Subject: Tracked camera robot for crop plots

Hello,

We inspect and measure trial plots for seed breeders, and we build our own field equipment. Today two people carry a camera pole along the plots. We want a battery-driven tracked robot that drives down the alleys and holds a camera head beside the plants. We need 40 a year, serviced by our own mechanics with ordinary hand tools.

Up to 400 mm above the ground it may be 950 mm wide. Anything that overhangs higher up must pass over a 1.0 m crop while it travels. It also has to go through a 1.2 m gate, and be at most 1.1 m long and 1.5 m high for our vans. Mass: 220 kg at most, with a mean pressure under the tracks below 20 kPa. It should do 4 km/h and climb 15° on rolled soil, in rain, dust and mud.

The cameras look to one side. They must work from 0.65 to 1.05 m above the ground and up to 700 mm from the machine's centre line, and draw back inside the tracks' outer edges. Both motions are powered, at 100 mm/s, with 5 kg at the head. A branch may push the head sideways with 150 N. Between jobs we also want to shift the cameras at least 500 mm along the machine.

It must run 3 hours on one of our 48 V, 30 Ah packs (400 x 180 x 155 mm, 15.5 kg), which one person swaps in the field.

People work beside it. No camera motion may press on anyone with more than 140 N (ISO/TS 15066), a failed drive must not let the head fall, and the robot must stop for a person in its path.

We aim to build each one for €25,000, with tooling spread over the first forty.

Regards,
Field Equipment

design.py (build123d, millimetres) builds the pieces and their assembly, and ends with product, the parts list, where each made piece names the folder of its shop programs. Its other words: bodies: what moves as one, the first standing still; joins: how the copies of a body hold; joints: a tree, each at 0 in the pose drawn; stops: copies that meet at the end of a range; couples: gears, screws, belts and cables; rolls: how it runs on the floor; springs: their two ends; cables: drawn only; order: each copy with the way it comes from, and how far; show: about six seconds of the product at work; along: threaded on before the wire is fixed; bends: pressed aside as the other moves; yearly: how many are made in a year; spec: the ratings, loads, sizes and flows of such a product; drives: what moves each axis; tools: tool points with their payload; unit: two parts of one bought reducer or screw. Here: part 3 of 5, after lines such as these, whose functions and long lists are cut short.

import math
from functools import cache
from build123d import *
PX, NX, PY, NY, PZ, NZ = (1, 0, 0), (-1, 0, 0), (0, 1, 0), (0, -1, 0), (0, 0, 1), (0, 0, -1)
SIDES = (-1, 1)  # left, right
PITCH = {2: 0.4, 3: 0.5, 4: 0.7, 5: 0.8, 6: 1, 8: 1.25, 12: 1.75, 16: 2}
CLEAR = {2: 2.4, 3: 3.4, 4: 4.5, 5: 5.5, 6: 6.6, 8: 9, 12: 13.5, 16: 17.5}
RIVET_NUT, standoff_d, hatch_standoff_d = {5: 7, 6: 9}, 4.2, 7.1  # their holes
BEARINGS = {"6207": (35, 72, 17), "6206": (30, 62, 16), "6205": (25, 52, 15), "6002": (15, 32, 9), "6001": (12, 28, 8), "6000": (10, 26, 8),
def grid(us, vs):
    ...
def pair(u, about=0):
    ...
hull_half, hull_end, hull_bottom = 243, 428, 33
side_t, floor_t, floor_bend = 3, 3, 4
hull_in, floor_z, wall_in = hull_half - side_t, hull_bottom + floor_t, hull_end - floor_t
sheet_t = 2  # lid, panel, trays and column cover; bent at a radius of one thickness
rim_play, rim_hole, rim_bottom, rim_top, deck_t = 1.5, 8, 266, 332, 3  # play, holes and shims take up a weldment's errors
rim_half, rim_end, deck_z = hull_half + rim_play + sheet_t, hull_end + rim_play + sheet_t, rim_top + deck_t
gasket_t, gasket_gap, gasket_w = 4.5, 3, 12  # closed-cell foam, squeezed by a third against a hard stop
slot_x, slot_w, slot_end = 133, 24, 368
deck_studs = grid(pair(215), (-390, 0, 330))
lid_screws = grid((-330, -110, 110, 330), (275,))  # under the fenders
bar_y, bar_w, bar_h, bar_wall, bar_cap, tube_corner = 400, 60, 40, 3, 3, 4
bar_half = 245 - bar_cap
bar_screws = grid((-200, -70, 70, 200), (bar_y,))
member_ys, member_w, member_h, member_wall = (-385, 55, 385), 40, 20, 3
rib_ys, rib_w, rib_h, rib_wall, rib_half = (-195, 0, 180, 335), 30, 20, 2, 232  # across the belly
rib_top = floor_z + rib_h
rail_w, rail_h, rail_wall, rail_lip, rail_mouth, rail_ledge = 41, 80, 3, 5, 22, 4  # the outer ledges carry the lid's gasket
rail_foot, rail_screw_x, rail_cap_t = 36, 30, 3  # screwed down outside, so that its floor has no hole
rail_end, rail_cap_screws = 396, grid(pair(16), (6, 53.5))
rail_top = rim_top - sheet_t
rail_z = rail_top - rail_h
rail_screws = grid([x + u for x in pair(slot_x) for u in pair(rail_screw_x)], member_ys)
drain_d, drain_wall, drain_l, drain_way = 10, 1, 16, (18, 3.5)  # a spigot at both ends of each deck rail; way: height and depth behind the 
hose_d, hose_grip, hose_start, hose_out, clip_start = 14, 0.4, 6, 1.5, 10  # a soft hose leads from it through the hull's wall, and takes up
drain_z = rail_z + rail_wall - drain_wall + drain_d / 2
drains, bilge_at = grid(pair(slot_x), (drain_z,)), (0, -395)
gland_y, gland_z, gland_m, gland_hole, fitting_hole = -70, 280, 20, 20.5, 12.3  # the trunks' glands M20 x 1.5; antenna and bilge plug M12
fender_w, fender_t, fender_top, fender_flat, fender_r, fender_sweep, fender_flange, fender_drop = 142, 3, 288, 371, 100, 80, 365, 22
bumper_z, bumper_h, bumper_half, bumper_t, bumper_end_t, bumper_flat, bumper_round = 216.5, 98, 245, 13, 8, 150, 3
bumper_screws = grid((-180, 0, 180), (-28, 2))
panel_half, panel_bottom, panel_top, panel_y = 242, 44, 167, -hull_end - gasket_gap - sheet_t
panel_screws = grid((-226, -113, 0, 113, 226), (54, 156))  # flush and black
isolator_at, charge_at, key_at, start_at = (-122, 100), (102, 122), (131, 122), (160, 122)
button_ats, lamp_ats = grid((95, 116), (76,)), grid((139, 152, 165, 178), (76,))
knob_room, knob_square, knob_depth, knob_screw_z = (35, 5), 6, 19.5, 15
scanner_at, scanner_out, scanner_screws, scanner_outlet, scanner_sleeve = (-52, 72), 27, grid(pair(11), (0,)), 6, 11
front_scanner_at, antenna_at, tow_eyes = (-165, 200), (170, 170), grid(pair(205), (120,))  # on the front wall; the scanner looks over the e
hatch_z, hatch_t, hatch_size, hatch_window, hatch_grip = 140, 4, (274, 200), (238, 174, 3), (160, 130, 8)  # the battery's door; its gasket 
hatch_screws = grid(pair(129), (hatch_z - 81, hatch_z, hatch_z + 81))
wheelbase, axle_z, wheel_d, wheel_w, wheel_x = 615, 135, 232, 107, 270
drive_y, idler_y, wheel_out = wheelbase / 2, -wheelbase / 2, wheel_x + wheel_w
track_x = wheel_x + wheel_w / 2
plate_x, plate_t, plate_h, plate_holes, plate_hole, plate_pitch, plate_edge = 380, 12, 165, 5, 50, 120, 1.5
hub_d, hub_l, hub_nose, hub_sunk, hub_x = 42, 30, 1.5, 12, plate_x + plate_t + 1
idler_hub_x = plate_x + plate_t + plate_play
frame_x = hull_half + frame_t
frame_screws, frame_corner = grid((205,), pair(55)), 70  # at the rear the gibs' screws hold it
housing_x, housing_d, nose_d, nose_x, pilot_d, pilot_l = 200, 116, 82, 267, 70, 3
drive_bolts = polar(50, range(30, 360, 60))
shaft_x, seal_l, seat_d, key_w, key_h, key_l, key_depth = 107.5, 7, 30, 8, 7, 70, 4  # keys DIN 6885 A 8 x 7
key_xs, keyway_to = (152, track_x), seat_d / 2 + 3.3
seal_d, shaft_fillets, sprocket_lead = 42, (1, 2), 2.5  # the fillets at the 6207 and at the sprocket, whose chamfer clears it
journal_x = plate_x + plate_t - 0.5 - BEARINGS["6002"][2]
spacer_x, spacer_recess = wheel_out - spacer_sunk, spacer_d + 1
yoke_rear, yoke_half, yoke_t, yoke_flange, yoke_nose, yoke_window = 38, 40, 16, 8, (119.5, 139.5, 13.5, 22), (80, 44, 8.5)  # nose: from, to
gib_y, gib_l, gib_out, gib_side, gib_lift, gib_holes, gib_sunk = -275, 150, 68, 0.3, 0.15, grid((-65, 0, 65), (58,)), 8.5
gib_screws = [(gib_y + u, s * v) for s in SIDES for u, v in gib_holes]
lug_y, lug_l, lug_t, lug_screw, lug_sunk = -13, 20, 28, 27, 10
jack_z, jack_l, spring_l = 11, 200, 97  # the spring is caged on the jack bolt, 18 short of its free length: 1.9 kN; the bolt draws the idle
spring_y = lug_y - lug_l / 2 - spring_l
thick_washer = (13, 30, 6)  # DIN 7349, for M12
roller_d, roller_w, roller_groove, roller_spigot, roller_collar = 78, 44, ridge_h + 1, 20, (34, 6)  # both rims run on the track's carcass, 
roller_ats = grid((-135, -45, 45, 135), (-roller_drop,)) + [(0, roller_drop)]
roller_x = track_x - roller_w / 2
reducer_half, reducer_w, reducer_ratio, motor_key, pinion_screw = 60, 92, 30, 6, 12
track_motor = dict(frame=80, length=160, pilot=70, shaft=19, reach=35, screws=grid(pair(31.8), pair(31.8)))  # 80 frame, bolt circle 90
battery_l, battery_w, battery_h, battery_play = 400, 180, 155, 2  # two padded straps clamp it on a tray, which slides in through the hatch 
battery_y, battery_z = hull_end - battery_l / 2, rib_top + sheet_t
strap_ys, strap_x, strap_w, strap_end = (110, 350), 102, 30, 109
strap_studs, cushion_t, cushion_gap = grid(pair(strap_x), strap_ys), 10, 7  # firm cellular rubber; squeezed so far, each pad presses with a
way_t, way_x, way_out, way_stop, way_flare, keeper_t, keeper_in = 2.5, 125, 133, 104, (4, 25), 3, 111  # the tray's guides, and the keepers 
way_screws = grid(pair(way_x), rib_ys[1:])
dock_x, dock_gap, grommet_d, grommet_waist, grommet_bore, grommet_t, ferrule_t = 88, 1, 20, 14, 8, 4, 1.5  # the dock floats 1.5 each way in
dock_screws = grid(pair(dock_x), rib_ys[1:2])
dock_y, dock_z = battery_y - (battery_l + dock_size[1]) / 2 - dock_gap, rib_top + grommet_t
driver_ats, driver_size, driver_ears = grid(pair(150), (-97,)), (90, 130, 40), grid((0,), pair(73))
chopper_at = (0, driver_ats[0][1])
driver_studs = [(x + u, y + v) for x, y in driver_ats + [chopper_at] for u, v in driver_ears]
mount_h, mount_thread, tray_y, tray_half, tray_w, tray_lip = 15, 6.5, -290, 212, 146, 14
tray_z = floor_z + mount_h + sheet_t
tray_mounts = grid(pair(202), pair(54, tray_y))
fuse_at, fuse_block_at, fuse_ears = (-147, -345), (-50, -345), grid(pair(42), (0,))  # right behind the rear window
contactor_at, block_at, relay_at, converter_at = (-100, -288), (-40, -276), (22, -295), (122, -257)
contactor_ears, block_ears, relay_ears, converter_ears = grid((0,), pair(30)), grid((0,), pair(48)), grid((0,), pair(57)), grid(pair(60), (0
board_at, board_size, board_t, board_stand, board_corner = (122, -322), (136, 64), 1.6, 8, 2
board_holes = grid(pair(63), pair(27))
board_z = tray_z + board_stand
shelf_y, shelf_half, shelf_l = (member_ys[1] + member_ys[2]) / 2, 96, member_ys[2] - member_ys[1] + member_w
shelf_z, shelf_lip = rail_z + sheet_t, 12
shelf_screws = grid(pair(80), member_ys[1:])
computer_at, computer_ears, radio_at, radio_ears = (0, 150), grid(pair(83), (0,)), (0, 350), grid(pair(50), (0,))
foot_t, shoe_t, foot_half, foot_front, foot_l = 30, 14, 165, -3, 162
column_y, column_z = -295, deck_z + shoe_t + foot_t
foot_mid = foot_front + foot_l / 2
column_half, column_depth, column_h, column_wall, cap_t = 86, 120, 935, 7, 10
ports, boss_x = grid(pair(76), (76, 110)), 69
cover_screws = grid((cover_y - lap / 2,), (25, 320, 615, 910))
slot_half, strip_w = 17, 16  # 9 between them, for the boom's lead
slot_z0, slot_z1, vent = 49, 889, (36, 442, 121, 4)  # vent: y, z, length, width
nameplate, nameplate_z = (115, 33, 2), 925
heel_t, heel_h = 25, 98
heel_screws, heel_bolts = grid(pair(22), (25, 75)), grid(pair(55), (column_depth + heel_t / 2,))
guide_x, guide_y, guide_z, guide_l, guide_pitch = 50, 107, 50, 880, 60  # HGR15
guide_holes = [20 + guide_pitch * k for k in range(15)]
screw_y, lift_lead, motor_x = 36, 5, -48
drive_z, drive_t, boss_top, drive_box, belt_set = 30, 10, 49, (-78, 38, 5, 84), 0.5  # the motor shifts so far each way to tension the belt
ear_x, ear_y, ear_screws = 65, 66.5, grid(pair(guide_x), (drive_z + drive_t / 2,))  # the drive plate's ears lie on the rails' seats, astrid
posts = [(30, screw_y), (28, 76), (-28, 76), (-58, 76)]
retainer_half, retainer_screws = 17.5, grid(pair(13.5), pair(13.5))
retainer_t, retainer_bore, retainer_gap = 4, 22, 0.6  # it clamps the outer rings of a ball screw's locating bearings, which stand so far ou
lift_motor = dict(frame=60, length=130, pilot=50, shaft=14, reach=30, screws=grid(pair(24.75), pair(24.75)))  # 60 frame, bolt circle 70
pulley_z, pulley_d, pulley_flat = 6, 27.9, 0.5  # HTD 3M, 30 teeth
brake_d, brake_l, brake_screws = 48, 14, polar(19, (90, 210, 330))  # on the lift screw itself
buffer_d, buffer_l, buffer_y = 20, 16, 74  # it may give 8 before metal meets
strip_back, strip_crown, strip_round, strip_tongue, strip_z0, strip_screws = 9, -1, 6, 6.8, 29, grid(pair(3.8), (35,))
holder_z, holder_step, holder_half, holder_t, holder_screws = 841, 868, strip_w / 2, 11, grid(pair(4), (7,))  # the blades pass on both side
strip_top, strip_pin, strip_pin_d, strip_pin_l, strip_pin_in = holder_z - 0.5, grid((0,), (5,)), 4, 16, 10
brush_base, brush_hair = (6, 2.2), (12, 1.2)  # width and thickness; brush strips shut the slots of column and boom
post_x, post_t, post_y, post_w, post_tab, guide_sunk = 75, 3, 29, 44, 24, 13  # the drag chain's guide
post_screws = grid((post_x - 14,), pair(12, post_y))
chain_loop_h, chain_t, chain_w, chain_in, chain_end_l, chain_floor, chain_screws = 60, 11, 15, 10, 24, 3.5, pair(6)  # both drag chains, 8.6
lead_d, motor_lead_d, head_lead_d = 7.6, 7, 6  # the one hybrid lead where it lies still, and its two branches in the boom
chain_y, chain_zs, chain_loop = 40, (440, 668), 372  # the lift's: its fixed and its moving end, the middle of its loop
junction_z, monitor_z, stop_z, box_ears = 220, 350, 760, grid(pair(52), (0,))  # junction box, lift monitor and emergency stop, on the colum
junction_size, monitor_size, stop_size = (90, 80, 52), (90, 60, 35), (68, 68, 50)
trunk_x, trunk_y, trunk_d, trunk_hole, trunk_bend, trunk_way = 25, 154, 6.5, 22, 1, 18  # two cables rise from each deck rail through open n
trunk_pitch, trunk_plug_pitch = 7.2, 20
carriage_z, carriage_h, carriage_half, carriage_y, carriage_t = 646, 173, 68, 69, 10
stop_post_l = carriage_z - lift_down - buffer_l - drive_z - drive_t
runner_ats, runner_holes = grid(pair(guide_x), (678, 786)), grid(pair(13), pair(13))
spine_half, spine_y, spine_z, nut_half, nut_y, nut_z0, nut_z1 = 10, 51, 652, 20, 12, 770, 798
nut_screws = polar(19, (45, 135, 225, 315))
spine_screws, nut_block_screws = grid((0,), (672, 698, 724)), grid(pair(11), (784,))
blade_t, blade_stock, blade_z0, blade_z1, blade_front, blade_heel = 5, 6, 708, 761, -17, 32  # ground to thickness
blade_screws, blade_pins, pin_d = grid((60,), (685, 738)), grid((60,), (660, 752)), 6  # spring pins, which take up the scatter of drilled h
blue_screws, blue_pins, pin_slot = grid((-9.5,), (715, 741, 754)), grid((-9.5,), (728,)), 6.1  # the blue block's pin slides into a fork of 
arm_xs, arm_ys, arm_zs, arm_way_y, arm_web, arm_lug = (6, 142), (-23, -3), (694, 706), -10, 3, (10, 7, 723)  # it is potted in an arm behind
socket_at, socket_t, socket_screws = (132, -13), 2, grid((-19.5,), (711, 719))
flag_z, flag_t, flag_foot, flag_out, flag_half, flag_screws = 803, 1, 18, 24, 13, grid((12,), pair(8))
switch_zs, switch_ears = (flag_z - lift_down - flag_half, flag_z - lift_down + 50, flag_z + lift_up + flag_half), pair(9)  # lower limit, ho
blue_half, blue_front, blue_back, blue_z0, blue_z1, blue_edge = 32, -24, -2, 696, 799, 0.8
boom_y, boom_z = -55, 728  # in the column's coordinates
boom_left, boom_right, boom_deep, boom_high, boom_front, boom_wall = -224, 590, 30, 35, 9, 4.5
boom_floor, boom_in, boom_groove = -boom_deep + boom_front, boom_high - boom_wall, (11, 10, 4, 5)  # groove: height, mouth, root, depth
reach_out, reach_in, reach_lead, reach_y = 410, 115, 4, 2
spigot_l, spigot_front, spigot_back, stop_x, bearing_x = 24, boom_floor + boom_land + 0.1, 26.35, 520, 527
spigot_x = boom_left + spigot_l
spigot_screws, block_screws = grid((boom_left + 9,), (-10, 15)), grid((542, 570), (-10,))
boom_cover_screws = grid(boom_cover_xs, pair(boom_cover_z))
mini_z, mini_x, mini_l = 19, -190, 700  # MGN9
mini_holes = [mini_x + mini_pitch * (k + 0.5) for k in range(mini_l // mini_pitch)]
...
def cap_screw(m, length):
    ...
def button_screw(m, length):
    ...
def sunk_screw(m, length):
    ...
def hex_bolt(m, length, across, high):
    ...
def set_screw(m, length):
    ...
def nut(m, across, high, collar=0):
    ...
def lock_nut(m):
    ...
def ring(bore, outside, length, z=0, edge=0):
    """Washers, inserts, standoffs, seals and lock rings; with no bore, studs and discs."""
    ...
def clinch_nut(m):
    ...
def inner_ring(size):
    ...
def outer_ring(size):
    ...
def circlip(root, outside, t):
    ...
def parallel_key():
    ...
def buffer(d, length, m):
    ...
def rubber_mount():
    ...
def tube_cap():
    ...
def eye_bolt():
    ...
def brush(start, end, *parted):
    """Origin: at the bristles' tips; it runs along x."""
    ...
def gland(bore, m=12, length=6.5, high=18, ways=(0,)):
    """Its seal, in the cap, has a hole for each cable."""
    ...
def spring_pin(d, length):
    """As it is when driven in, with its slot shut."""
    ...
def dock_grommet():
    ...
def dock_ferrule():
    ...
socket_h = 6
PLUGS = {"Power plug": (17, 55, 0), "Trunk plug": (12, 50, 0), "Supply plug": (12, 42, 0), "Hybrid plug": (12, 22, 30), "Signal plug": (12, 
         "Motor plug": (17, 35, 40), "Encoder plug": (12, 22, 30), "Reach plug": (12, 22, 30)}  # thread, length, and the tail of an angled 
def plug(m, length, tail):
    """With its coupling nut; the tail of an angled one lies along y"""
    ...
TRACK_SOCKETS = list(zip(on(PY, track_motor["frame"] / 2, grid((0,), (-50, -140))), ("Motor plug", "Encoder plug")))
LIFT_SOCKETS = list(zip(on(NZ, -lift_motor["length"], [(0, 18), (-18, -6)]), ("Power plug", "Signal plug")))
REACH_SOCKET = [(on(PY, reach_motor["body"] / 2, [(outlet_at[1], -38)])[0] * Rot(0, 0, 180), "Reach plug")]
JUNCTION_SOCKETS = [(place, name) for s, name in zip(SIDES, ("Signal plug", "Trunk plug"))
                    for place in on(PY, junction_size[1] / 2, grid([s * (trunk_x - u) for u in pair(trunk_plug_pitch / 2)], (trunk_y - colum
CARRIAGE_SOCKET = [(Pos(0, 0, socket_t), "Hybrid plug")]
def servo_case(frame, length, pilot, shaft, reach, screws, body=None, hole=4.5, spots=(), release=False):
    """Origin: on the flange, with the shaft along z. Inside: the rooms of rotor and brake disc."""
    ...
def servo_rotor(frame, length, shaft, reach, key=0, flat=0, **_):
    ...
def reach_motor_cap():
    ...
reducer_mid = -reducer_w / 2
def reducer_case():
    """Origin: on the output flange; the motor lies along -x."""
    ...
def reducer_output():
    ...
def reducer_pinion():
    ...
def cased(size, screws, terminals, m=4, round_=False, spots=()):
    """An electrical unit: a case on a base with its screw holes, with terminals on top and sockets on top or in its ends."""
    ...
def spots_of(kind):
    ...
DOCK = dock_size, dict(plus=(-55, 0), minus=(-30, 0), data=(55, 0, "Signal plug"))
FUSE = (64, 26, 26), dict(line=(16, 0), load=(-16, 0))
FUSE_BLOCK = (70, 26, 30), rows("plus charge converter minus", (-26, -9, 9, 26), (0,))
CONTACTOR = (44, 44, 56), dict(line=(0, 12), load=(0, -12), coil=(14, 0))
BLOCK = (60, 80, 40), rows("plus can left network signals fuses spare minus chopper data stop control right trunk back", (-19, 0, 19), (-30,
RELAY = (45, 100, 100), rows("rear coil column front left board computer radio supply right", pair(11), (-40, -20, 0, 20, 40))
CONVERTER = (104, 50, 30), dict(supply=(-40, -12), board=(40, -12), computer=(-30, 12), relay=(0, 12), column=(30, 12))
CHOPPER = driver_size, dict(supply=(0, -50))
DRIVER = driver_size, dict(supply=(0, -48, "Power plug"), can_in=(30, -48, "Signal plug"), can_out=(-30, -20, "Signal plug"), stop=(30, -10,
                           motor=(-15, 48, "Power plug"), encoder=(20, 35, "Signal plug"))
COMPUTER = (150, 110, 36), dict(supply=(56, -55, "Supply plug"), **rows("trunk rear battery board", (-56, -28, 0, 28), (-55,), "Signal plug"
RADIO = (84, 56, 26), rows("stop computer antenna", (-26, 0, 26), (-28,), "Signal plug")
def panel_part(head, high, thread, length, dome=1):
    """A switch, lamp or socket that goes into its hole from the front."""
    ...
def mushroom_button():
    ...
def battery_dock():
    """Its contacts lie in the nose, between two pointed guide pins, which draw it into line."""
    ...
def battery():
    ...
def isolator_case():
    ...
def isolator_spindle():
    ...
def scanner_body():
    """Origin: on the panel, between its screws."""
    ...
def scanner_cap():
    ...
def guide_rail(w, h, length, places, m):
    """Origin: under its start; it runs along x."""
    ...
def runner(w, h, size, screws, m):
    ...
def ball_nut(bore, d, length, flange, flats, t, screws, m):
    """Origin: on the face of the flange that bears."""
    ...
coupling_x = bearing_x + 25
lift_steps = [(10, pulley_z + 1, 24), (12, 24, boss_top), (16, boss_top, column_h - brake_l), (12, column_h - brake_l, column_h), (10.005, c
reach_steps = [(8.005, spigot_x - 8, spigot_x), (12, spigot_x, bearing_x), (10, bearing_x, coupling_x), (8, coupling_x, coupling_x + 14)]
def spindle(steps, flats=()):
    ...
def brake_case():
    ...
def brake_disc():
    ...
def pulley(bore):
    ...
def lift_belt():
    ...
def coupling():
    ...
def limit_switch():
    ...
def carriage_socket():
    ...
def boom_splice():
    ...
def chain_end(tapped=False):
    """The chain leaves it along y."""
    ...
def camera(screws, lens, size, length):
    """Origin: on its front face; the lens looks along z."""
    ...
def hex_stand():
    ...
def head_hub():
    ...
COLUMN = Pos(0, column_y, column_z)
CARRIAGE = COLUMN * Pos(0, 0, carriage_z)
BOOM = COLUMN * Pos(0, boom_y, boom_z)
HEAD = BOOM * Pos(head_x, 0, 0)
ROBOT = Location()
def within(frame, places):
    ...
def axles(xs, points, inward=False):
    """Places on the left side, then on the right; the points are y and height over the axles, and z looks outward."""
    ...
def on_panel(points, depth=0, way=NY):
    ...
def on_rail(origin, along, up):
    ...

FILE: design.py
KNOB = on_panel([isolator_at], -0.5)[0]
DRIVE, IDLER = [(drive_y, 0)], [(idler_y, 0)]
motor_y, reducer_x = drive_y - reducer_half, housing_x + reducer_mid
track_motors = [on_rail((s * reducer_x, motor_y, axle_z), NX, PY) for s in SIDES]
flange_x = boom_right + flange_t
reach_motor_place = BOOM * on_rail((flange_x, reach_y, 0), PZ, NX)
lift_motor_place = COLUMN * on(NZ, drive_z + drive_t, [(motor_x, screw_y)])[0]
lift_axis, reach_axis = [(0, screw_y)], [(reach_y, 0)]
camera_places = [HEAD * on_rail((camera_x, *at), PY, NX) for at, *_ in cameras]
junction_place, monitor_place, stop_place = within(COLUMN, on(PY, column_depth, grid((0,), (junction_z, monitor_z, stop_z))))
socket_place = COLUMN * Pos(*socket_at, arm_zs[1]) * Rot(0, 0, 90)
scanners = [Pos(scanner_at[0], panel_y, scanner_at[1]), Pos(front_scanner_at[0], hull_end, front_scanner_at[1]) * Rot(0, 0, 180)]
jacks, nose_y = grid(pair(frame_x + jack_z), (axle_z,)), idler_y + yoke_nose[1]
rail_ends = [Pos(x, s * rail_end, rail_z) * Rot(0, 0, 90 - 90 * s) for s in SIDES for x in pair(slot_x)]
cover_mid, brush_mid = spigot_back + sheet_t / 2, brush_base[1] / 2

PLACES = {
    "Hull side": [Pos(-hull_half, 0, axle_z), Pos(hull_in, 0, axle_z)],
    "Cross member": [Pos(0, y, rail_z) for y in member_ys],
    "Floor rib": [Pos(0, y, floor_z) for y in rib_ys],
    "Rib nut": on(NZ, rib_top, dock_screws + way_screws),
    "Floor stud": on(PZ, hull_bottom, tray_mounts),
    "Driver stud": on(PZ, hull_bottom, driver_studs),
    "Lid nut": [place for s in SIDES for place in on((-s, 0, 0), s * hull_in, lid_screws)],
    "Lid shim": [place for s in SIDES for place in on((s, 0, 0), s * hull_half, lid_screws)],
    "Rail nut": on(NZ, rail_z, rail_screws),
    "Shelf nut": on(NZ, rail_z, shelf_screws),
    "Rail cap": rail_ends,
    "Rail cap screw": [end * place for end in rail_ends for place in on(PY, rail_cap_t, rail_cap_screws)],
    **{name: [end * on(PY, y, [(0, drain_z - rail_z)])[0] for end in rail_ends] for name, y in (("Drain tube", 0), ("Drain hose", hose_start), ("Hose clip", clip_start))},
    "Track frame": [Pos(-frame_x, 0, axle_z), Pos(hull_half, 0, axle_z)],
    "Frame screw": axles([frame_x], frame_screws),
    "Frame nut": axles([hull_in], frame_screws, True),
    "Roller axle": axles([frame_x], roller_ats),
    "Axle washer": axles([hull_in], roller_ats, True),
    "Axle screw": axles([hull_in - thick_washer[2]], roller_ats, True),
    "Roller": axles([roller_x], roller_ats),
    "Roller bearing inner": axles([roller_x, roller_x + roller_w - BEARINGS["6002"][2]], roller_ats),
    "Roller circlip": axles([frame_x + axle_groove[1]], roller_ats),
    "Idler axle": axles([frame_x], IDLER),
    "Idler slide": axles([frame_x], IDLER),
    "Gib": [place * Rot(0, 0, turn) for place in axles([frame_x], [(gib_y, 0)]) for turn in (0, 180)],
    "Gib screw": axles([frame_x + yoke_t - gib_sunk], gib_screws),
    "Gib nut": axles([hull_in], gib_screws, True),
    "Idler screw": axles([frame_x], IDLER, True),
    "Tension lug": axles([frame_x], [(lug_y, 0)]),
    "Lug screw": axles([frame_x + lug_t - lug_sunk], grid((lug_y,), pair(lug_screw))),
    "Jack bolt": on(PY, lug_y + lug_l / 2, jacks),
    "Recoil spring": on(PY, spring_y, jacks),
    "Spring washer": on(NY, spring_y, jacks),
    "Spring nut": on(NY, spring_y - thick_washer[2], jacks),
    "Jack nut": on(PY, nose_y, jacks),
    "Idler": axles([wheel_x], IDLER),
    "Idler bearing inner": axles([wheel_x, wheel_out - BEARINGS["6205"][2]], IDLER),
    "Idler spacer": axles([wheel_out], IDLER),
    "Bearing housing": axles([housing_x], DRIVE),

    "Drive bearing inner": axles([drive_seat], DRIVE),
    "Back bearing inner": axles([housing_x], DRIVE),
    "Shaft seal": axles([nose_x - seal_l], DRIVE),
    "Drive shaft": axles([shaft_x], DRIVE),
    "Bearing spacer": axles([back_seat], DRIVE),
    "Shaft washer": axles([shaft_x], DRIVE, True),
    "Shaft screw": axles([shaft_x - 3], DRIVE, True),
    "Reducer key": axles([key_xs[0]], [(drive_y + keyed_ds[0] / 2 - key_depth, 0)]),
    "Sprocket key": axles([key_xs[1]], [(drive_y + keyed_ds[1] / 2 - key_depth, 0)]),
    "Reducer case": axles([housing_x], DRIVE),
    "Reducer pinion": track_motors,
    "Pinion screw": [motor * on(PY, track_motor["shaft"] / 2 + 4, [(0, pinion_screw)])[0] for motor in track_motors],
    "Track motor screw": [motor * place for motor in track_motors for place in on(NZ, -8, track_motor["screws"])],
    "Drive bolt": axles([frame_x], [(drive_y + u, v) for u, v in drive_bolts]),
    "Sprocket": axles([wheel_x], DRIVE),
    "Wheel spacer": axles([spacer_x], DRIVE),
    "Track": axles([track_x], [(0, 0)]),
    "Track cord": axles([track_x], [(0, 0)]),
    "Outer plate": axles([plate_x], [(0, 0)]),
    "Plate bearing inner": axles([journal_x], DRIVE),
    "Hub": axles([hub_x], DRIVE) + axles([idler_hub_x], IDLER),
    "Hub screw": axles([hub_x + hub_l - hub_sunk], DRIVE) + axles([idler_hub_x + hub_l - hub_sunk], IDLER),
    "Bumper insert": on(PY, -hull_end, bumper_screws, (0, bumper_z)),
    "Bumper screw": on(PY, -wall_in, bumper_screws, (0, bumper_z)),
    "Panel standoff": on(NY, -wall_in, panel_screws),
    "Panel screw": on_panel(panel_screws),
    "Switch nut": on_panel([key_at, start_at], sheet_t, PY),
    "Button nut": on_panel(button_ats, sheet_t, PY),
    "Lamp nut": on_panel(lamp_ats, sheet_t, PY),
    "Scanner body": scanners,
    "Scanner cap": [place * Pos(0, -scanner_out, 0) for place in scanners],
    "Scanner screw": on(PY, panel_y + sheet_t, scanner_screws, scanner_at) + on(NY, wall_in, scanner_screws, front_scanner_at),
    "Tow eye": on(PY, hull_end, tow_eyes),
    "Tow washer": on(NY, wall_in, tow_eyes),
    "Tow nut": on(NY, wall_in - thick_washer[2], tow_eyes),
    "Hatch standoff": on(PY, wall_in, hatch_screws),
    "Hatch screw": on(PY, hull_end + gasket_gap + hatch_t, hatch_screws),
    "Tray guide": [Pos(0, 0, rib_top + way_t / 2) * Rot(0, turn, 0) for turn in (180, 0)],
    "Tray keeper": [Pos(0, 0, rib_top + way_t + keeper_t / 2) * Rot(0, turn, 0) for turn in (180, 0)],
    "Keeper screw": on(PZ, rib_top + way_t + keeper_t, way_screws),
    "Battery strap": [Pos(0, y, battery_z) for y in strap_ys],
    "Strap pad": [Pos(0, y, battery_z + battery_h + cushion_gap) for y in strap_ys],
    "Strap stud": on(PZ, rib_top, strap_studs),
    "Strap nut": on(PZ, battery_z + sheet_t, strap_studs),
    "Dock grommet": on(PZ, rib_top, dock_screws),
    "Dock ferrule": on(PZ, rib_top, dock_screws),
    "Dock screw": on(PZ, rib_top + 3 * grommet_t + ferrule_t, dock_screws),
    "Track driver": on(PZ, floor_z, driver_ats),
    "Driver nut": on(PZ, floor_z + 3, driver_studs),
    "Rubber mount": on(PZ, floor_z, tray_mounts),
    "Tray screw": on(PZ, tray_z, tray_mounts),
    "Tray nut": on(NZ, tray_z - sheet_t, ears(tray_units)),
    "Power unit screw": on(PZ, tray_z + 3, ears(tray_units)),
    "Board standoff": on(PZ, tray_z - sheet_t, board_holes, board_at),
    "Board screw": on(PZ, board_z + board_t, board_holes, board_at),
    "Shelf screw": on(PZ, shelf_z, shelf_screws),
    "Control unit nut": on(NZ, rail_z, ears(shelf_units)),
    "Control unit screw": on(PZ, shelf_z + 3, ears(shelf_units)),
    "Deck rail": on(PZ, rail_z, grid(pair(slot_x), (0,))),
    "Deck rail screw": on(PZ, rail_z + rail_wall, rail_screws),
    "Cable gland": [on((-s, 0, 0), s * (slot_x - rail_w / 2), [(gland_y, gland_z)])[0] for s in SIDES],
    "Blanking plug": [on((s, 0, 0), s * (slot_x + rail_w / 2), [(gland_y, gland_z)])[0] for s in SIDES],
    "Gland nut": [on((-s, 0, 0), x + s * (rail_w / 2 - rail_wall), [(gland_y, gland_z)])[0] for x in pair(slot_x) for s in SIDES],
    "Nut bar": on(PZ, rail_top - rail_lip, grid(pair(slot_x), (column_y + foot_mid,))),
    "Deck stud": on(NZ, deck_z, deck_studs),
    "Deck nut": on(NZ, rail_top, deck_studs),
    "Bar cap": [on((s, 0, 0), s * bar_half, [(bar_y, deck_z + bar_h / 2)])[0] for s in SIDES],
    "Rivet nut": on(PZ, deck_z, bar_screws),
    "Bar screw": on(NZ, rail_top, bar_screws),
    "Fender": [Pos(s * rim_half, 0, fender_top) * Rot(0, 0, 90 - 90 * s) for s in SIDES],
    "Lid screw": [place for s in SIDES for place in on((s, 0, 0), s * (rim_half + fender_t), lid_screws)],
    "Shoe": [Pos(s * slot_x, column_y + foot_mid, deck_z) * Rot(0, 0, 90 - 90 * s) for s in SIDES],
    "Shoe screw": within(COLUMN, on(NZ, 7 - foot_t - shoe_t, shoe_screws)),
    "Foot washer": within(COLUMN, on(PZ, 0, foot_bolts)),
    "Foot bolt": within(COLUMN, on(PZ, 3, foot_bolts)),
    "Foot screw": within(COLUMN, on(NZ, 10 - foot_t, ports + heel_bolts)),
    "Heel screw": within(COLUMN, on(PY, column_depth + heel_t - 7, heel_screws)),
    "Lift rail": [COLUMN * on_rail((x, guide_y, guide_z), PZ, NY) for x in pair(guide_x)],
    "Lift rail screw": within(COLUMN, on(NY, guide_y - 9.7, guide_screws)),
    "Lift runner": [COLUMN * on_rail((x, guide_y, z), PZ, NY) for x, z in runner_ats],
    "Runner screw": within(COLUMN, on(NY, carriage_y + 4.5, ears([(at, runner_holes) for at in runner_ats]))),
    "Limit switch": within(COLUMN, on(NY, column_depth - column_wall, grid((0,), switch_zs))),
    "Limit switch screw": within(COLUMN, on(NY, column_depth - column_wall - 6, switch_screws)),
    "Spine screw": within(COLUMN, on(PY, carriage_y + carriage_t, spine_screws)),
    "Nut block screw": within(COLUMN, on(PY, carriage_y + carriage_t, nut_block_screws)),
    "Blade screw": within(COLUMN, on(NX, -spine_half - blade_t, blade_screws)),
    "Blade nut": within(COLUMN, on(PX, spine_half + blade_t, blade_screws)),
    "Blade pin": within(COLUMN, on(PX, -spine_half - blade_t, blade_pins)),
    "Blue block pin": within(COLUMN, on(PX, -spine_half - blade_t, blue_pins)),
    "Socket screw": within(COLUMN, on(PX, blue_half + arm_lug[0], socket_screws)),
    "Flag screw": within(COLUMN, on(PY, carriage_y + carriage_t + flag_t, flag_screws, (0, flag_z))),
    "Lift nut screw": within(COLUMN, on(PZ, nut_z1 + 10, nut_screws, lift_axis[0])),
    "Post": within(COLUMN, on(PZ, 0, posts)),
    "Post screw": within(COLUMN, on(PZ, drive_z + drive_t, posts)),
    "Ear screw": within(COLUMN, on(PY, column_depth, ear_screws)),
    "Lift bearing inner": within(COLUMN, on(PZ, boss_top - 16, lift_axis) + on(PZ, boss_top - 8, lift_axis)),
    "Retainer": [COLUMN * on(PZ, boss_top, lift_axis)[0], BOOM * on(NX, bearing_x, reach_axis)[0]],
    "Retainer screw": within(COLUMN, on(PZ, boss_top + retainer_t, retainer_screws, lift_axis[0])) + within(BOOM, on(NX, bearing_x - retainer_t, retainer_screws, reach_axis[0])),
    "Lift motor washer": within(COLUMN, on(PZ, drive_z + drive_t + 8, lift_motor["screws"], (motor_x, screw_y))),
    "Lift motor screw": within(COLUMN, on(PZ, drive_z + drive_t + 8.8, lift_motor["screws"], (motor_x, screw_y))),
    "Pulley screw": [COLUMN * on(NY, screw_y - d / 2 + pulley_flat - 6, [(x, pulley_z + 15)])[0] for x, d in ((0, 10), (motor_x, lift_motor["shaft"]))],
    "Lift buffer": within(COLUMN, on(PZ, drive_z + drive_t + stop_post_l, [(0, buffer_y)]) + on(NZ, column_h, [(0, buffer_y)])),
    "Strip screw": within(COLUMN, on(NY, strip_back - strip_tongue, strip_screws)),
    "Guide screw": within(COLUMN, on(NZ, guide_sunk - foot_t, post_screws)),
    "Box screw": within(COLUMN, on(PY, column_depth + 3, box_screws)),
    "Brake screw": within(COLUMN, on(PZ, column_h + cap_t, brake_screws, lift_axis[0])),
    "Column brush": [COLUMN * on_rail((s * strip_w / 2, sheet_t + brush_mid, 0), PZ, (0, s, 0)) for s in SIDES],
    "Chain end": within(COLUMN, on(NX, post_x, [(chain_y, chain_zs[0])]) + on(PX, spine_half + blade_t, [(chain_y, chain_zs[1])]))
        + [BOOM * Pos(boom_chain_xs[1], boom_chain_y, boss_half) * Rot(0, 0, 90)],
    "Chain screw": within(COLUMN, on(NX, post_x - chain_floor, chain_fixed) + on(PX, spine_half + blade_t + chain_floor, chain_moving))
        + within(BOOM, on(PZ, boss_half + chain_floor, post_chain_screws) + on(NZ, -boom_high, anchor_screws)),
    "Cap screw": within(COLUMN, on(PZ, column_h + cap_t, ports)),
    "Holder screw": within(COLUMN, on(PZ, column_h + cap_t, holder_screws)),
    "Guide top screw": within(COLUMN, on(PZ, column_h + cap_t, post_screws)),
    "Cover screw": [COLUMN * place for s in SIDES for place in on((s, 0, 0), s * column_half, cover_screws)],
    "Blue block screw": [COLUMN * place for s in SIDES for place in on((s, 0, 0), s * (spine_half + blade_t), blue_screws)],
    "Neck screw": within(COLUMN, on(PY, blue_back - neck_sunk, neck_screws, (0, boom_z))),
    "Reach rail": [BOOM * on_rail((mini_x, boom_floor, z), PX, PY) for z in pair(mini_z)],
    "Reach rail screw": within(BOOM, on(PY, boom_floor + 3, mini_rail_screws)),
    "Reach runner": [BOOM * on_rail((x, boom_floor, z), PX, PY) for x, z in mini_ats],
    "Slide screw": within(BOOM, on(PY, slide_y + slide_t, ears([(at, mini_screws) for at in mini_ats]))),
    "Reach nut screw": within(BOOM, on(PX, slide_right + 8, reach_nut_screws, reach_axis[0])),
    "Reach bearing inner": within(BOOM, on(PX, bearing_x, reach_axis) + on(PX, bearing_x + 8, reach_axis)),
    "Reach buffer": within(BOOM, on(PX, spigot_x, stop_ats) + on(NX, stop_x, stop_ats)),
    "Boom screw": within(BOOM, on(PZ, boom_high, spigot_screws + block_screws) + on(NZ, -boom_high, spigot_screws + block_screws)),
    "Motor plate screw": within(BOOM, on(PX, flange_x - 3.5, flange_screws, reach_axis[0])),
    "Reach motor screw": within(BOOM, on(NX, boom_right, reach_motor["screws"], reach_axis[0])),
    "Boom cover": [BOOM * Pos(0, cover_mid, 0) * Rot(turn, 0, 0) for turn in (0, 180)],
    "Boom brush": [BOOM * Pos(0, spigot_back + sheet_t + brush_mid, 0) * Rot(turn, 0, 0) for turn in (90, -90)],
    "Boom cover screw": within(BOOM, on(PY, spigot_back + sheet_t, boom_cover_screws)),
    "Shelf bolt": within(BOOM, on(NZ, -boom_high - shelf_t, shelf_bolts)),
    "Splice screw": within(BOOM, on(NZ, -boom_high, splice_screws)),
    "Bracket screw": within(HEAD, on(NX, -head_back, bracket_screws)),
    "Head hub screw": within(HEAD, on(NX, -head_back - 3, hub_ears)),
    "Camera stand": within(HEAD, on(NX, -head_back, stands)),
    "Stand screw": within(HEAD, on(NX, camera_x - camera_t, stands)),
    "Camera screw": within(HEAD, on(NX, camera_x - camera_t, ears([c[:2] for c in cameras]))),
    "Head screw": within(HEAD, on(PX, 0, head_screws)),
}
for name in ("Roller", "Idler", "Drive", "Back", "Plate", "Lift", "Reach"):
    PLACES[f"{name} bearing outer"] = PLACES[f"{name} bearing inner"]
PLACES.update({"Reducer output": PLACES["Reducer case"], "Track motor case": track_motors, "Track motor rotor": track_motors, "Scanner guard": PLACES["Scanner cap"]})

# Each unit with sockets: the group it belongs to, its place and its sockets; then the plugs in them, by group
dock_place, computer_place, radio_place = Pos(0, dock_y, dock_z), Pos(*computer_at, shelf_z), Pos(*radio_at, shelf_z)
SOCKETS = [("dock", dock_place, spots_of(DOCK)), ("shelf", computer_place, spots_of(COMPUTER)), ("shelf", radio_place, spots_of(RADIO)),
           *[("drivers", place, spots_of(DRIVER)) for place in PLACES["Track driver"]], *[("motors", place, TRACK_SOCKETS) for place in track_motors],
           ("junction", junction_place, JUNCTION_SOCKETS), ("lift", lift_motor_place, LIFT_SOCKETS), ("carriage", socket_place, CARRIAGE_SOCKET), ("reach", reach_motor_place, REACH_SOCKET)]
PLUGGED = {}
for owner, frame, spots in SOCKETS:
    for place, name in spots:
        PLACES.setdefault(name, []).append(frame * place)
        PLUGGED.setdefault(owner, {})[f"{name}-{len(PLACES[name])}"] = frame * place


def copies(name, piece):
    return [place * piece for place in PLACES[name]]


def seen_from_front(points):
    return [(u, -v) for u, v in points]


if __name__ == "__main__":
    assembly = Compound(children=[
        ROBOT * make_hull_floor(),  # Hull floor-1
        *copies("Hull side", make_hull_side()),  # Hull side
        *copies("Cross member", make_cross_member()),  # Cross member
        *copies("Floor rib", make_floor_rib()),  # Floor rib
        *copies("Rib nut", ring(5, RIVET_NUT[5], 12)),  # Rib nut
        *copies("Floor stud", ring(0, 5, 8)),  # Floor stud
        *copies("Driver stud", ring(0, 5, 15)),  # Driver stud
        *copies("Lid nut", clinch_nut(6)),  # Lid nut
        *copies("Rail nut", ring(6, RIVET_NUT[6], 14)),  # Rail nut
        *copies("Shelf nut", ring(5, RIVET_NUT[5], 12)),  # Shelf nut
        *copies("Track frame", make_track_frame()),  # Track frame
        *copies("Frame screw", cap_screw(8, 25)),  # Frame screw
        *copies("Frame nut", lock_nut(8)),  # Frame nut
        *copies("Roller axle", make_roller_axle()),  # Roller axle
        *copies("Axle washer", ring(*thick_washer)),  # Axle washer
        *copies("Axle screw", cap_screw(12, 35)),  # Axle screw
        *copies("Roller", make_roller()),  # Roller
        *copies("Roller bearing inner", inner_ring("6002")),  # Roller bearing inner
        *copies("Roller bearing outer", outer_ring("6002")),  # Roller bearing outer
        *copies("Roller circlip", circlip(axle_groove[0], 19.5, 1)),  # Roller circlip
        *copies("Idler axle", make_idler_axle()),  # Idler axle
        *copies("Idler slide", make_idler_slide()),  # Idler slide
        *copies("Gib", make_gib()),  # Gib
        *copies("Gib screw", cap_screw(8, 30)),  # Gib screw
        *copies("Gib nut", lock_nut(8)),  # Gib nut
        *copies("Idler screw", sunk_screw(12, 30)),  # Idler screw
        *copies("Tension lug", make_tension_lug()),  # Tension lug
        *copies("Lug screw", cap_screw(8, 25)),  # Lug screw
        *copies("Jack bolt", hex_bolt(12, jack_l, 18, 7.5)),  # Jack bolt
        *copies("Recoil spring", ring(16, 32, spring_l)),  # Recoil spring
        *copies("Spring washer", ring(*thick_washer)),  # Spring washer
        *copies("Spring nut", lock_nut(12)),  # Spring nut
        *copies("Jack nut", nut(12, 18, 6)),  # Jack nut
        *copies("Idler", make_idler()),  # Idler
        *copies("Idler bearing inner", inner_ring("6205")),  # Idler bearing inner
        *copies("Idler bearing outer", outer_ring("6205")),  # Idler bearing outer
        *copies("Idler spacer", make_idler_spacer()),  # Idler spacer
        *copies("Bearing housing", make_bearing_housing()),  # Bearing housing
        *copies("Drive bearing inner", inner_ring("6207")),  # Drive bearing inner
        *copies("Drive bearing outer", outer_ring("6207")),  # Drive bearing outer
        *copies("Back bearing inner", inner_ring("6206")),  # Back bearing inner
        *copies("Back bearing outer", outer_ring("6206")),  # Back bearing outer
        *copies("Shaft seal", ring(seal_d, BEARINGS["6207"][1], seal_l, 0, 0.5)),  # Shaft seal
        *copies("Drive shaft", make_drive_shaft()),  # Drive shaft
        *copies("Bearing spacer", make_bearing_spacer()),  # Bearing spacer
        *copies("Shaft washer", ring(8.4, 35, 3)),  # Shaft washer
        *copies("Shaft screw", button_screw(8, 20)),  # Shaft screw
        *copies("Reducer key", parallel_key()),  # Reducer key
        *copies("Sprocket key", parallel_key()),  # Sprocket key
        *copies("Reducer case", reducer_case()),  # Reducer case
        *copies("Reducer output", reducer_output()),  # Reducer output
        *copies("Reducer pinion", reducer_pinion()),  # Reducer pinion
        *copies("Pinion screw", set_screw(4, 4)),  # Pinion screw
        *copies("Track motor case", servo_case(**track_motor, hole=CLEAR[6], spots=TRACK_SOCKETS, release=True)),  # Track motor case
        *copies("Track motor rotor", servo_rotor(**track_motor, key=motor_key)),  # Track motor rotor
        *copies("Track motor screw", cap_screw(6, 20)),  # Track motor screw
        *copies("Drive bolt", cap_screw(8, 65)),  # Drive bolt
        *copies("Sprocket", make_sprocket()),  # Sprocket
        *copies("Wheel spacer", make_wheel_spacer()),  # Wheel spacer
        *copies("Track", make_track()),  # Track
        *copies("Track cord", track_cord()),  # Track cord
        *copies("Outer plate", make_outer_plate()),  # Outer plate
        *copies("Plate bearing inner", inner_ring("6002")),  # Plate bearing inner
        *copies("Plate bearing outer", outer_ring("6002")),  # Plate bearing outer
        *copies("Hub", make_hub()),  # Hub
        *copies("Hub screw", cap_screw(8, 35)),  # Hub screw
        Pos(0, -hull_end, bumper_z) * make_bumper(),  # Bumper-1
        *copies("Bumper insert", ring(4, 5, 6, -6)),  # Bumper insert
        *copies("Bumper screw", cap_screw(4, 8)),  # Bumper screw
        Pos(0, panel_y, 0) * make_rear_panel(),  # Rear panel-1
        Pos(0, panel_y + sheet_t, 0) * make_panel_gasket(),  # Panel gasket-1
        *copies("Panel standoff", ring(3, standoff_d, floor_t + gasket_gap)),  # Panel standoff
        *copies("Panel screw", sunk_screw(3, 8)),  # Panel screw
        on_panel([isolator_at])[0] * isolator_case(),  # Isolator case-1
        on_panel([isolator_at])[0] * isolator_spindle(),  # Isolator spindle-1
        on_panel([isolator_at])[0] * nut(22, 27, 4),  # Isolator nut-1
        KNOB * make_knob(),  # Knob-1
        KNOB * on(PY, 6.3, [(0, knob_screw_z)])[0] * ring(3, 4, 3, -3),  # Knob insert-1
        KNOB * on(PY, 6, [(0, knob_screw_z)])[0] * set_screw(3, 3),  # Knob screw-1
        on_panel([charge_at])[0] * panel_part(21, 16, 20, 24, 3),  # Charge socket-1
        on_panel([charge_at], sheet_t, PY)[0] * nut(20, 23, 3),  # Socket nut-1
        on_panel([key_at])[0] * panel_part(16, 9, 16, 28, 2),  # Key switch-1
        on_panel([start_at])[0] * panel_part(17, 6, 16, 28, 2),  # Start button-1
        *copies("Switch nut", nut(16, 19, 3)),  # Switch nut
        on_panel(button_ats)[0] * panel_part(13, 6, 12, 24, 2),  # Stop button-1
        on_panel(button_ats)[1] * panel_part(13, 6, 12, 24, 2),  # Reset button-1
        *copies("Button nut", nut(12, 14, 2.5)),  # Button nut
        on_panel(lamp_ats)[0] * panel_part(10, 4, 8, 22, 2),  # Blue lamp-1
        on_panel(lamp_ats)[1] * panel_part(10, 4, 8, 22, 2),  # Red lamp-1
        on_panel(lamp_ats)[2] * panel_part(10, 4, 8, 22, 2),  # Yellow lamp-1
        on_panel(lamp_ats)[3] * panel_part(10, 4, 8, 22, 2),  # Green lamp-1
        *copies("Lamp nut", nut(8, 10, 2.5)),  # Lamp nut
        *copies("Scanner body", scanner_body()),  # Scanner body
        *copies("Scanner cap", scanner_cap()),  # Scanner cap
        *copies("Scanner guard", ring(35, 51, 5, -34, 1)),  # Scanner guard
        *copies("Scanner screw", cap_screw(4, 8)),  # Scanner screw
        *copies("Tow eye", eye_bolt()),  # Tow eye
        *copies("Tow washer", ring(*thick_washer)),  # Tow washer
        *copies("Tow nut", nut(12, *HEXAGONS[12][:2])),  # Tow nut
        on(NZ, hull_bottom, [bilge_at])[0] * gland(0, high=3),  # Bilge plug-1
        on(PZ, floor_z, [bilge_at])[0] * nut(12, 15, 3),  # Bilge nut-1
        on(PY, hull_end, [antenna_at])[0] * panel_part(46, 16, 12, 16, 6),  # Antenna-1
        on(NY, wall_in, [antenna_at])[0] * nut(12, 14, 2.5),  # Antenna nut-1
        Pos(0, 0, rib_top) * make_battery_tray(),  # Battery tray-1
        *copies("Tray guide", make_tray_guide()),  # Tray guide
        *copies("Tray keeper", make_tray_keeper()),  # Tray keeper
        *copies("Keeper screw", button_screw(5, 16)),  # Keeper screw
        dock_place * battery_dock(),  # Battery dock-1
        *copies("Dock grommet", dock_grommet()),  # Dock grommet
        *copies("Dock ferrule", dock_ferrule()),  # Dock ferrule
        *copies("Dock screw", cap_screw(5, 25)),  # Dock screw
        Pos(0, battery_y, battery_z) * battery(),  # Battery-1
        *copies("Battery strap", make_battery_strap()),  # Battery strap
        *copies("Strap pad", make_strap_pad()),  # Strap pad
        *copies("Strap stud", ring(0, 5, 12)),  # Strap stud
        *copies("Strap nut", lock_nut(5)),  # Strap nut
        *copies("Hatch standoff", ring(4, hatch_standoff_d, floor_t + gasket_gap)),  # Hatch standoff
        Pos(0, hull_end + gasket_gap, 0) * make_battery_hatch(),  # Battery hatch-1
        Pos(0, hull_end + gasket_gap, 0) * make_hatch_gasket(),  # Hatch gasket-1
        *copies("Hatch screw", button_screw(4, 10)),  # Hatch screw
        *copies("Track driver", cased(DRIVER[0], driver_ears, DRIVER[1], 5)),  # Track driver
        Pos(*chopper_at, floor_z) * cased(CHOPPER[0], driver_ears, CHOPPER[1], 5),  # Brake chopper-1
        *copies("Driver nut", lock_nut(5)),  # Driver nut
        *copies("Rubber mount", rubber_mount()),  # Rubber mount
        Pos(0, tray_y, tray_z) * make_power_tray(),  # Power tray-1
        *copies("Tray screw", button_screw(5, 8)),  # Tray screw
        Pos(*fuse_at, tray_z) * cased(FUSE[0], fuse_ears, FUSE[1]),  # Main fuse-1
        Pos(*fuse_block_at, tray_z) * cased(FUSE_BLOCK[0], fuse_ears, FUSE_BLOCK[1]),  # Fuse block-1

        Pos(*contactor_at, tray_z) * cased(CONTACTOR[0], contactor_ears, CONTACTOR[1], round_=True),  # Contactor-1
        Pos(*block_at, tray_z) * cased(BLOCK[0], block_ears, BLOCK[1]),  # Distribution block-1
        Pos(*relay_at, tray_z) * cased(RELAY[0], relay_ears, RELAY[1]),  # Safety relay-1
        Pos(*converter_at, tray_z) * cased(CONVERTER[0], converter_ears, CONVERTER[1]),  # Converter-1
        *copies("Tray nut", clinch_nut(4)),  # Tray nut
        *copies("Power unit screw", cap_screw(4, 8)),  # Power unit screw
        *copies("Board standoff", ring(3, standoff_d, board_stand + sheet_t)),  # Board standoff
        Pos(*board_at, board_z) * make_controller_board(),  # Controller board-1
        *copies("Board screw", button_screw(3, 6)),  # Board screw
        Pos(0, shelf_y, shelf_z) * make_control_shelf(),  # Control shelf-1
        *copies("Shelf screw", button_screw(5, 12)),  # Shelf screw
        computer_place * cased(COMPUTER[0], computer_ears, COMPUTER[1]),  # Computer-1
        radio_place * cased(RADIO[0], radio_ears, RADIO[1]),  # Radio-1
        *copies("Control unit nut", clinch_nut(4)),  # Control unit nut
        *copies("Control unit screw", cap_screw(4, 8)),  # Control unit screw
        *copies("Deck rail", make_deck_rail()),  # Deck rail
        *copies("Deck rail screw", button_screw(6, 16)),  # Deck rail screw
        *copies("Rail cap", make_rail_cap()),  # Rail cap
        *copies("Rail cap screw", sunk_screw(3, 10)),  # Rail cap screw
        *copies("Drain tube", make_drain_tube()),  # Drain tube
        *copies("Drain hose", ring(drain_d - hose_grip, hose_d, hull_end + hose_out - rail_end - hose_start)),  # Drain hose
        *copies("Hose clip", ring(hose_d - hose_grip, hose_d + 1, 5)),  # Hose clip
        *copies("Cable gland", gland(trunk_d + 0.3, gland_m, 7, 24, pair(trunk_pitch / 2))),  # Cable gland
        *copies("Blanking plug", gland(0, gland_m, 7, 3)),  # Blanking plug
        *copies("Gland nut", nut(gland_m, 24, 4)),  # Gland nut
        *copies("Nut bar", make_nut_bar()),  # Nut bar
        *copies("Lid shim", ring(CLEAR[6], 16, rim_play)),  # Lid shim
        Pos(0, 0, rim_top) * make_rim(),  # Rim-1
        Pos(0, 0, rail_top) * make_lid_gasket(),  # Lid gasket-1
        Pos(0, 0, rim_top) * make_deck(),  # Deck-1
        *copies("Deck stud", ring(0, 5, 12)),  # Deck stud
        *copies("Deck nut", lock_nut(5)),  # Deck nut
        Pos(0, bar_y, deck_z) * make_front_bar(),  # Front bar-1
        *copies("Bar cap", tube_cap()),  # Bar cap
        *copies("Rivet nut", ring(5, RIVET_NUT[5], 12)),  # Rivet nut
        *copies("Bar screw", cap_screw(5, 16)),  # Bar screw
        *copies("Fender", make_fender()),  # Fender
        *copies("Lid screw", button_screw(6, 16)),  # Lid screw
        COLUMN * make_foot(),  # Foot-1
        *copies("Shoe", make_shoe()),  # Shoe
        *copies("Shoe screw", cap_screw(6, 20)),  # Shoe screw
        *copies("Foot washer", ring(17, 30, 3)),  # Foot washer
        *copies("Foot bolt", hex_bolt(16, 75, 24, 10)),  # Foot bolt
        COLUMN * make_column_body(),  # Column body-1
        *copies("Foot screw", cap_screw(8, 40)),  # Foot screw
        COLUMN * Pos(0, column_depth, 0) * make_heel(),  # Heel-1
        *copies("Heel screw", cap_screw(6, 25)),  # Heel screw
        *copies("Lift rail", guide_rail(15, 15, guide_l, tuple(guide_holes), 4)),  # Lift rail
        *copies("Lift rail screw", cap_screw(4, 16)),  # Lift rail screw
        *copies("Lift runner", runner(15, 15, (61.4, 34, 28), runner_holes, 4)),  # Lift runner
        *copies("Runner screw", cap_screw(4, 10)),  # Runner screw
        *copies("Limit switch", limit_switch()),  # Limit switch
        *copies("Limit switch screw", cap_screw(3, 12)),  # Limit switch screw
        CARRIAGE * make_carriage_plate(),  # Carriage plate-1
        CARRIAGE * make_nut_block(),  # Nut block-1
        *copies("Spine screw", cap_screw(8, 25)),  # Spine screw
        *copies("Nut block screw", cap_screw(6, 20)),  # Nut block screw
        CARRIAGE * Pos(-spine_half - blade_t, 0, 0) * make_left_blade(),  # Left blade-1
        CARRIAGE * Pos(spine_half, 0, 0) * make_right_blade(),  # Right blade-1
        *copies("Blade screw", sunk_screw(6, 40)),  # Blade screw
        *copies("Blade nut", lock_nut(6)),  # Blade nut
        *copies("Blade pin", spring_pin(pin_d, 2 * (spine_half + blade_t))),  # Blade pin
        *copies("Blue block pin", ring(0, pin_d, 2 * (spine_half + blade_t), 0, 0.6)),  # Blue block pin
        COLUMN * Pos(0, 0, arm_zs[0]) * make_socket_arm(),  # Socket arm-1
        socket_place * carriage_socket(),  # Carriage socket-1
        *copies("Socket screw", cap_screw(3, 16)),  # Socket screw
        COLUMN * Pos(0, carriage_y + carriage_t, flag_z) * make_flag(),  # Flag-1
        *copies("Flag screw", button_screw(3, 6)),  # Flag screw
        COLUMN * Pos(0, screw_y, 0) * spindle(lift_steps, (0, 3)),  # Lift screw-1
        COLUMN * Pos(0, screw_y, column_h - brake_l) * brake_case(),  # Screw brake case-1
        COLUMN * Pos(0, screw_y, column_h - brake_l) * brake_disc(),  # Screw brake disc-1
        *copies("Brake screw", sunk_screw(3, 16)),  # Brake screw
        COLUMN * Pos(0, screw_y, nut_z1) * ball_nut(16, 28, 32, 48, 40, 10, nut_screws, 5),  # Lift nut-1
        *copies("Lift nut screw", cap_screw(5, 20)),  # Lift nut screw
        COLUMN * Pos(0, 0, drive_z) * make_drive_plate(),  # Drive plate-1
        *copies("Post", make_post()),  # Post
        *copies("Post screw", cap_screw(6, 50)),  # Post screw
        *copies("Ear screw", sunk_screw(5, 25)),  # Ear screw
        *copies("Lift bearing inner", inner_ring("6001")),  # Lift bearing inner
        *copies("Lift bearing outer", outer_ring("6001")),  # Lift bearing outer
        *copies("Retainer", make_retainer()),  # Retainer
        *copies("Retainer screw", button_screw(3, 10)),  # Retainer screw
        COLUMN * Pos(0, screw_y, boss_top - 24) * nut(12, 19, 8),  # Lift lock nut-1
        lift_motor_place * servo_case(**lift_motor, hole=CLEAR[5], spots=LIFT_SOCKETS),  # Lift motor case-1
        lift_motor_place * servo_rotor(**lift_motor, flat=pulley_flat),  # Lift motor rotor-1
        *copies("Lift motor washer", ring(4.3, 9, 0.8)),  # Lift motor washer
        *copies("Lift motor screw", cap_screw(4, 16)),  # Lift motor screw
        COLUMN * Pos(0, screw_y, pulley_z) * pulley(10),  # Screw pulley-1
        COLUMN * Pos(motor_x, screw_y, pulley_z) * pulley(lift_motor["shaft"]),  # Motor pulley-1
        *copies("Pulley screw", set_screw(3, 6)),  # Pulley screw
        COLUMN * Pos(motor_x / 2, screw_y, pulley_z + 1.5) * lift_belt(),  # Lift belt-1
        *copies("Lift buffer", buffer(buffer_d, buffer_l, 4)),  # Lift buffer
        COLUMN * Pos(0, buffer_y, drive_z + drive_t) * make_stop_post(),  # Stop post-1
        COLUMN * on(NZ, drive_z, [(0, buffer_y)])[0] * cap_screw(6, 20),  # Stop post screw-1
        COLUMN * make_slot_strip(),  # Slot strip-1
        *copies("Strip screw", sunk_screw(3, 12)),  # Strip screw
        COLUMN * on(PZ, strip_top - strip_pin_in, strip_pin)[0] * spring_pin(strip_pin_d, strip_pin_l),  # Strip pin-1
        COLUMN * make_chain_guide(),  # Chain guide-1
        *copies("Guide screw", cap_screw(3, 20)),  # Guide screw
        junction_place * cased(junction_size, box_ears, {}, spots=JUNCTION_SOCKETS),  # Junction box-1
        monitor_place * cased(monitor_size, box_ears, {}),  # Lift monitor-1
        stop_place * cased(stop_size, box_ears, {}),  # Stop box-1
        stop_place * Pos(0, 0, stop_size[2]) * mushroom_button(),  # Emergency stop-1
        *copies("Box screw", cap_screw(4, 12)),  # Box screw
        *copies("Chain end", chain_end()),  # Chain end
        BOOM * Pos(boom_chain_xs[0], boom_chain_y, -boom_in) * Rot(0, 0, 90) * chain_end(tapped=True),  # Chain anchor-1
        *copies("Chain screw", sunk_screw(3, 8)),  # Chain screw
        BOOM * Pos(0, 0, -boom_in) * boom_splice(),  # Boom splice-1
        *copies("Splice screw", sunk_screw(3, 10)),  # Splice screw
        COLUMN * Pos(0, 0, column_h) * make_column_cap(),  # Column cap-1
        COLUMN * Pos(0, screw_y, column_h) * inner_ring("6900"),  # Top bearing inner-1
        COLUMN * Pos(0, screw_y, column_h) * outer_ring("6900"),  # Top bearing outer-1
        COLUMN * Pos(0, 0, holder_z) * make_strip_holder(),  # Strip holder-1
        *copies("Holder screw", sunk_screw(3, 16)),  # Holder screw
        *copies("Guide top screw", sunk_screw(3, 16)),  # Guide top screw
        *copies("Cap screw", sunk_screw(8, 30)),  # Cap screw
        COLUMN * make_column_cover(),  # Column cover-1
        *copies("Cover screw", button_screw(3, 6)),  # Cover screw
        *copies("Column brush", brush(slot_z0 + 1, slot_z1 - 1, (arm_zs[0], blade_z1 + 1))),  # Column brush
        COLUMN * on(NY, 0, [(0, nameplate_z)])[0] * make_nameplate(),  # Nameplate-1
        CARRIAGE * make_blue_block(),  # Blue block-1
        *copies("Blue block screw", cap_screw(6, 14)),  # Blue block screw
        *copies("Neck screw", cap_screw(6, 20)),  # Neck screw
        BOOM * make_slide(),  # Slide-1
        BOOM * make_boom(),  # Boom-1
        *copies("Reach rail", guide_rail(9, 6.5, mini_l, tuple(x - mini_x for x in mini_holes), 3)),  # Reach rail
        *copies("Reach rail screw", cap_screw(3, 8)),  # Reach rail screw
        *copies("Reach runner", runner(9, 6.5, (39.9, 20, 10), mini_screws, 3)),  # Reach runner
        *copies("Slide screw", cap_screw(3, 8)),  # Slide screw
        BOOM * on(PX, 0, reach_axis)[0] * spindle(reach_steps),  # Reach screw-1
        BOOM * on(PX, slide_right, reach_axis)[0] * ball_nut(12, 22, 27, 40, 30, 8, reach_nut_screws, 4),  # Reach nut-1
        *copies("Reach nut screw", cap_screw(4, 16)),  # Reach nut screw
        BOOM * Pos(bearing_x, 0, 0) * make_bearing_block(),  # Bearing block-1
        *copies("Reach bearing inner", inner_ring("6000")),  # Reach bearing inner
        *copies("Reach bearing outer", outer_ring("6000")),  # Reach bearing outer
        BOOM * on(PX, bearing_x + 16, reach_axis)[0] * nut(10, 16, 8),  # Reach lock nut-1
        BOOM * on(PX, coupling_x, reach_axis)[0] * coupling(),  # Coupling-1
        BOOM * on(PX, boom_right, reach_axis)[0] * make_motor_plate(),  # Motor plate-1
        *copies("Motor plate screw", sunk_screw(4, 12)),  # Motor plate screw
        reach_motor_place * servo_case(**reach_motor, hole=5, spots=REACH_SOCKET),  # Reach motor case-1
        reach_motor_place * Pos(0, 0, -reach_motor["length"]) * reach_motor_cap(),  # Reach motor cap-1
        reach_motor_place * servo_rotor(**reach_motor),  # Reach motor rotor-1
        *copies("Reach motor screw", cap_screw(5, 16)),  # Reach motor screw
        BOOM * Pos(boom_left, 0, 0) * make_end_block(),  # End block-1
        BOOM * on(NX, spigot_x, reach_axis)[0] * inner_ring("608"),  # End bearing inner-1
        BOOM * on(NX, spigot_x, reach_axis)[0] * outer_ring("608"),  # End bearing outer-1
        *copies("Reach buffer", buffer(stop_d, stop_l, 4)),  # Reach buffer
        *copies("Boom screw", sunk_screw(5, 12)),  # Boom screw
        *copies("Boom cover", make_boom_cover()),  # Boom cover
        *copies("Boom brush", brush(boom_left + 1, boom_right - 1, (-neck_half - 1, lead_in[1]))),  # Boom brush
        *copies("Boom cover screw", button_screw(3, 6)),  # Boom cover screw
        HEAD * make_head_bracket(),  # Head bracket-1
        *copies("Shelf bolt", sunk_screw(5, 20)),  # Shelf bolt
        HEAD * make_head_back(),  # Head back-1
        *copies("Bracket screw", button_screw(5, 12)),  # Bracket screw
        HEAD * Pos(-head_back, 0, 0) * head_hub(),  # Head hub-1
        *copies("Head hub screw", cap_screw(3, 8)),  # Head hub screw
        HEAD * on(PX, 0, [(0, 0)])[0] * gland(head_lead_d + 0.3, 12, 9.5),  # Head gland-1
        HEAD * on(NX, -head_back, [(0, 0)])[0] * nut(12, 15, 3),  # Head gland nut-1
        *copies("Camera stand", hex_stand()),  # Camera stand
        HEAD * Pos(camera_x, 0, 0) * make_camera_plate(),  # Camera plate-1
        *copies("Stand screw", button_screw(3, 8)),  # Stand screw
        camera_places[0] * camera(seen_from_front(colour_ears), cameras[0][2], 29, 30),  # Colour camera-1
        camera_places[1] * camera(seen_from_front(thermal_ears), cameras[1][2], 24, 30),  # Thermal camera-1
        camera_places[2] * camera(seen_from_front(range_ears), cameras[2][2], 13, 30),  # Range finder-1
        *copies("Camera screw", button_screw(3, 8)),  # Camera screw
        HEAD * make_head_housing(),  # Head housing-1
        HEAD * on(NX, 3 - head_l, [colour_at])[0] * make_bezel(),  # Bezel-1
        HEAD * on(NX, 1 - head_l, [colour_at])[0] * ring(0, colour_glass, glass_t),  # Colour window-1
        HEAD * on(NX, glass_t - head_l, [thermal_at])[0] * ring(0, thermal_glass, glass_t),  # Thermal window-1
        HEAD * on(NX, glass_t - head_l, [range_at])[0] * ring(0, range_glass, glass_t),  # Range window-1
        *copies("Head screw", sunk_screw(3, 12)),  # Head screw
        *copies("Power plug", plug(*PLUGS["Power plug"])),  # Power plug
        *copies("Trunk plug", plug(*PLUGS["Trunk plug"])),  # Trunk plug
        *copies("Supply plug", plug(*PLUGS["Supply plug"])),  # Supply plug
        *copies("Hybrid plug", plug(*PLUGS["Hybrid plug"])),  # Hybrid plug
        *copies("Motor plug", plug(*PLUGS["Motor plug"])),  # Motor plug
        *copies("Encoder plug", plug(*PLUGS["Encoder plug"])),  # Encoder plug
        *copies("Reach plug", plug(*PLUGS["Reach plug"])),  # Reach plug
        *copies("Signal plug", plug(*PLUGS["Signal plug"])),  # Signal plug
    ])


# ---- The product

def every(*names):
    """All copies of these pieces; a name with its number stands for itself."""
    return [c for n in names for c in ([n] if n[-1].isdigit() else [f"{n}-{k + 1}" for k in range(len(PLACES.get(n, [0])))])]


def share(k, parts, *names):
    """The k-th of so many equal shares of each piece's copies."""
    return [c for n in names for c in every(n)[k * len(PLACES[n]) // parts:(k + 1) * len(PLACES[n]) // parts]]


def thread(m, start, end, male=False, pitch=None):
    return {"male": male, "d": m, "pitch": pitch or PITCH[m], "from": list(start), "to": list(end)}


def threads(m, places, depth):
    return [thread(m, p.position, (p * Pos(0, 0, -depth)).position) for p in places]


def axial(m, z0, z1, male=False, pitch=None):
    return [thread(m, (0, 0, z0), (0, 0, z1), male, pitch)]


def socket_threads(spots):
    return [thread(PLUGS[name][0], p.position, (p * Pos(0, 0, socket_h)).position, True, 1) for p, name in spots]
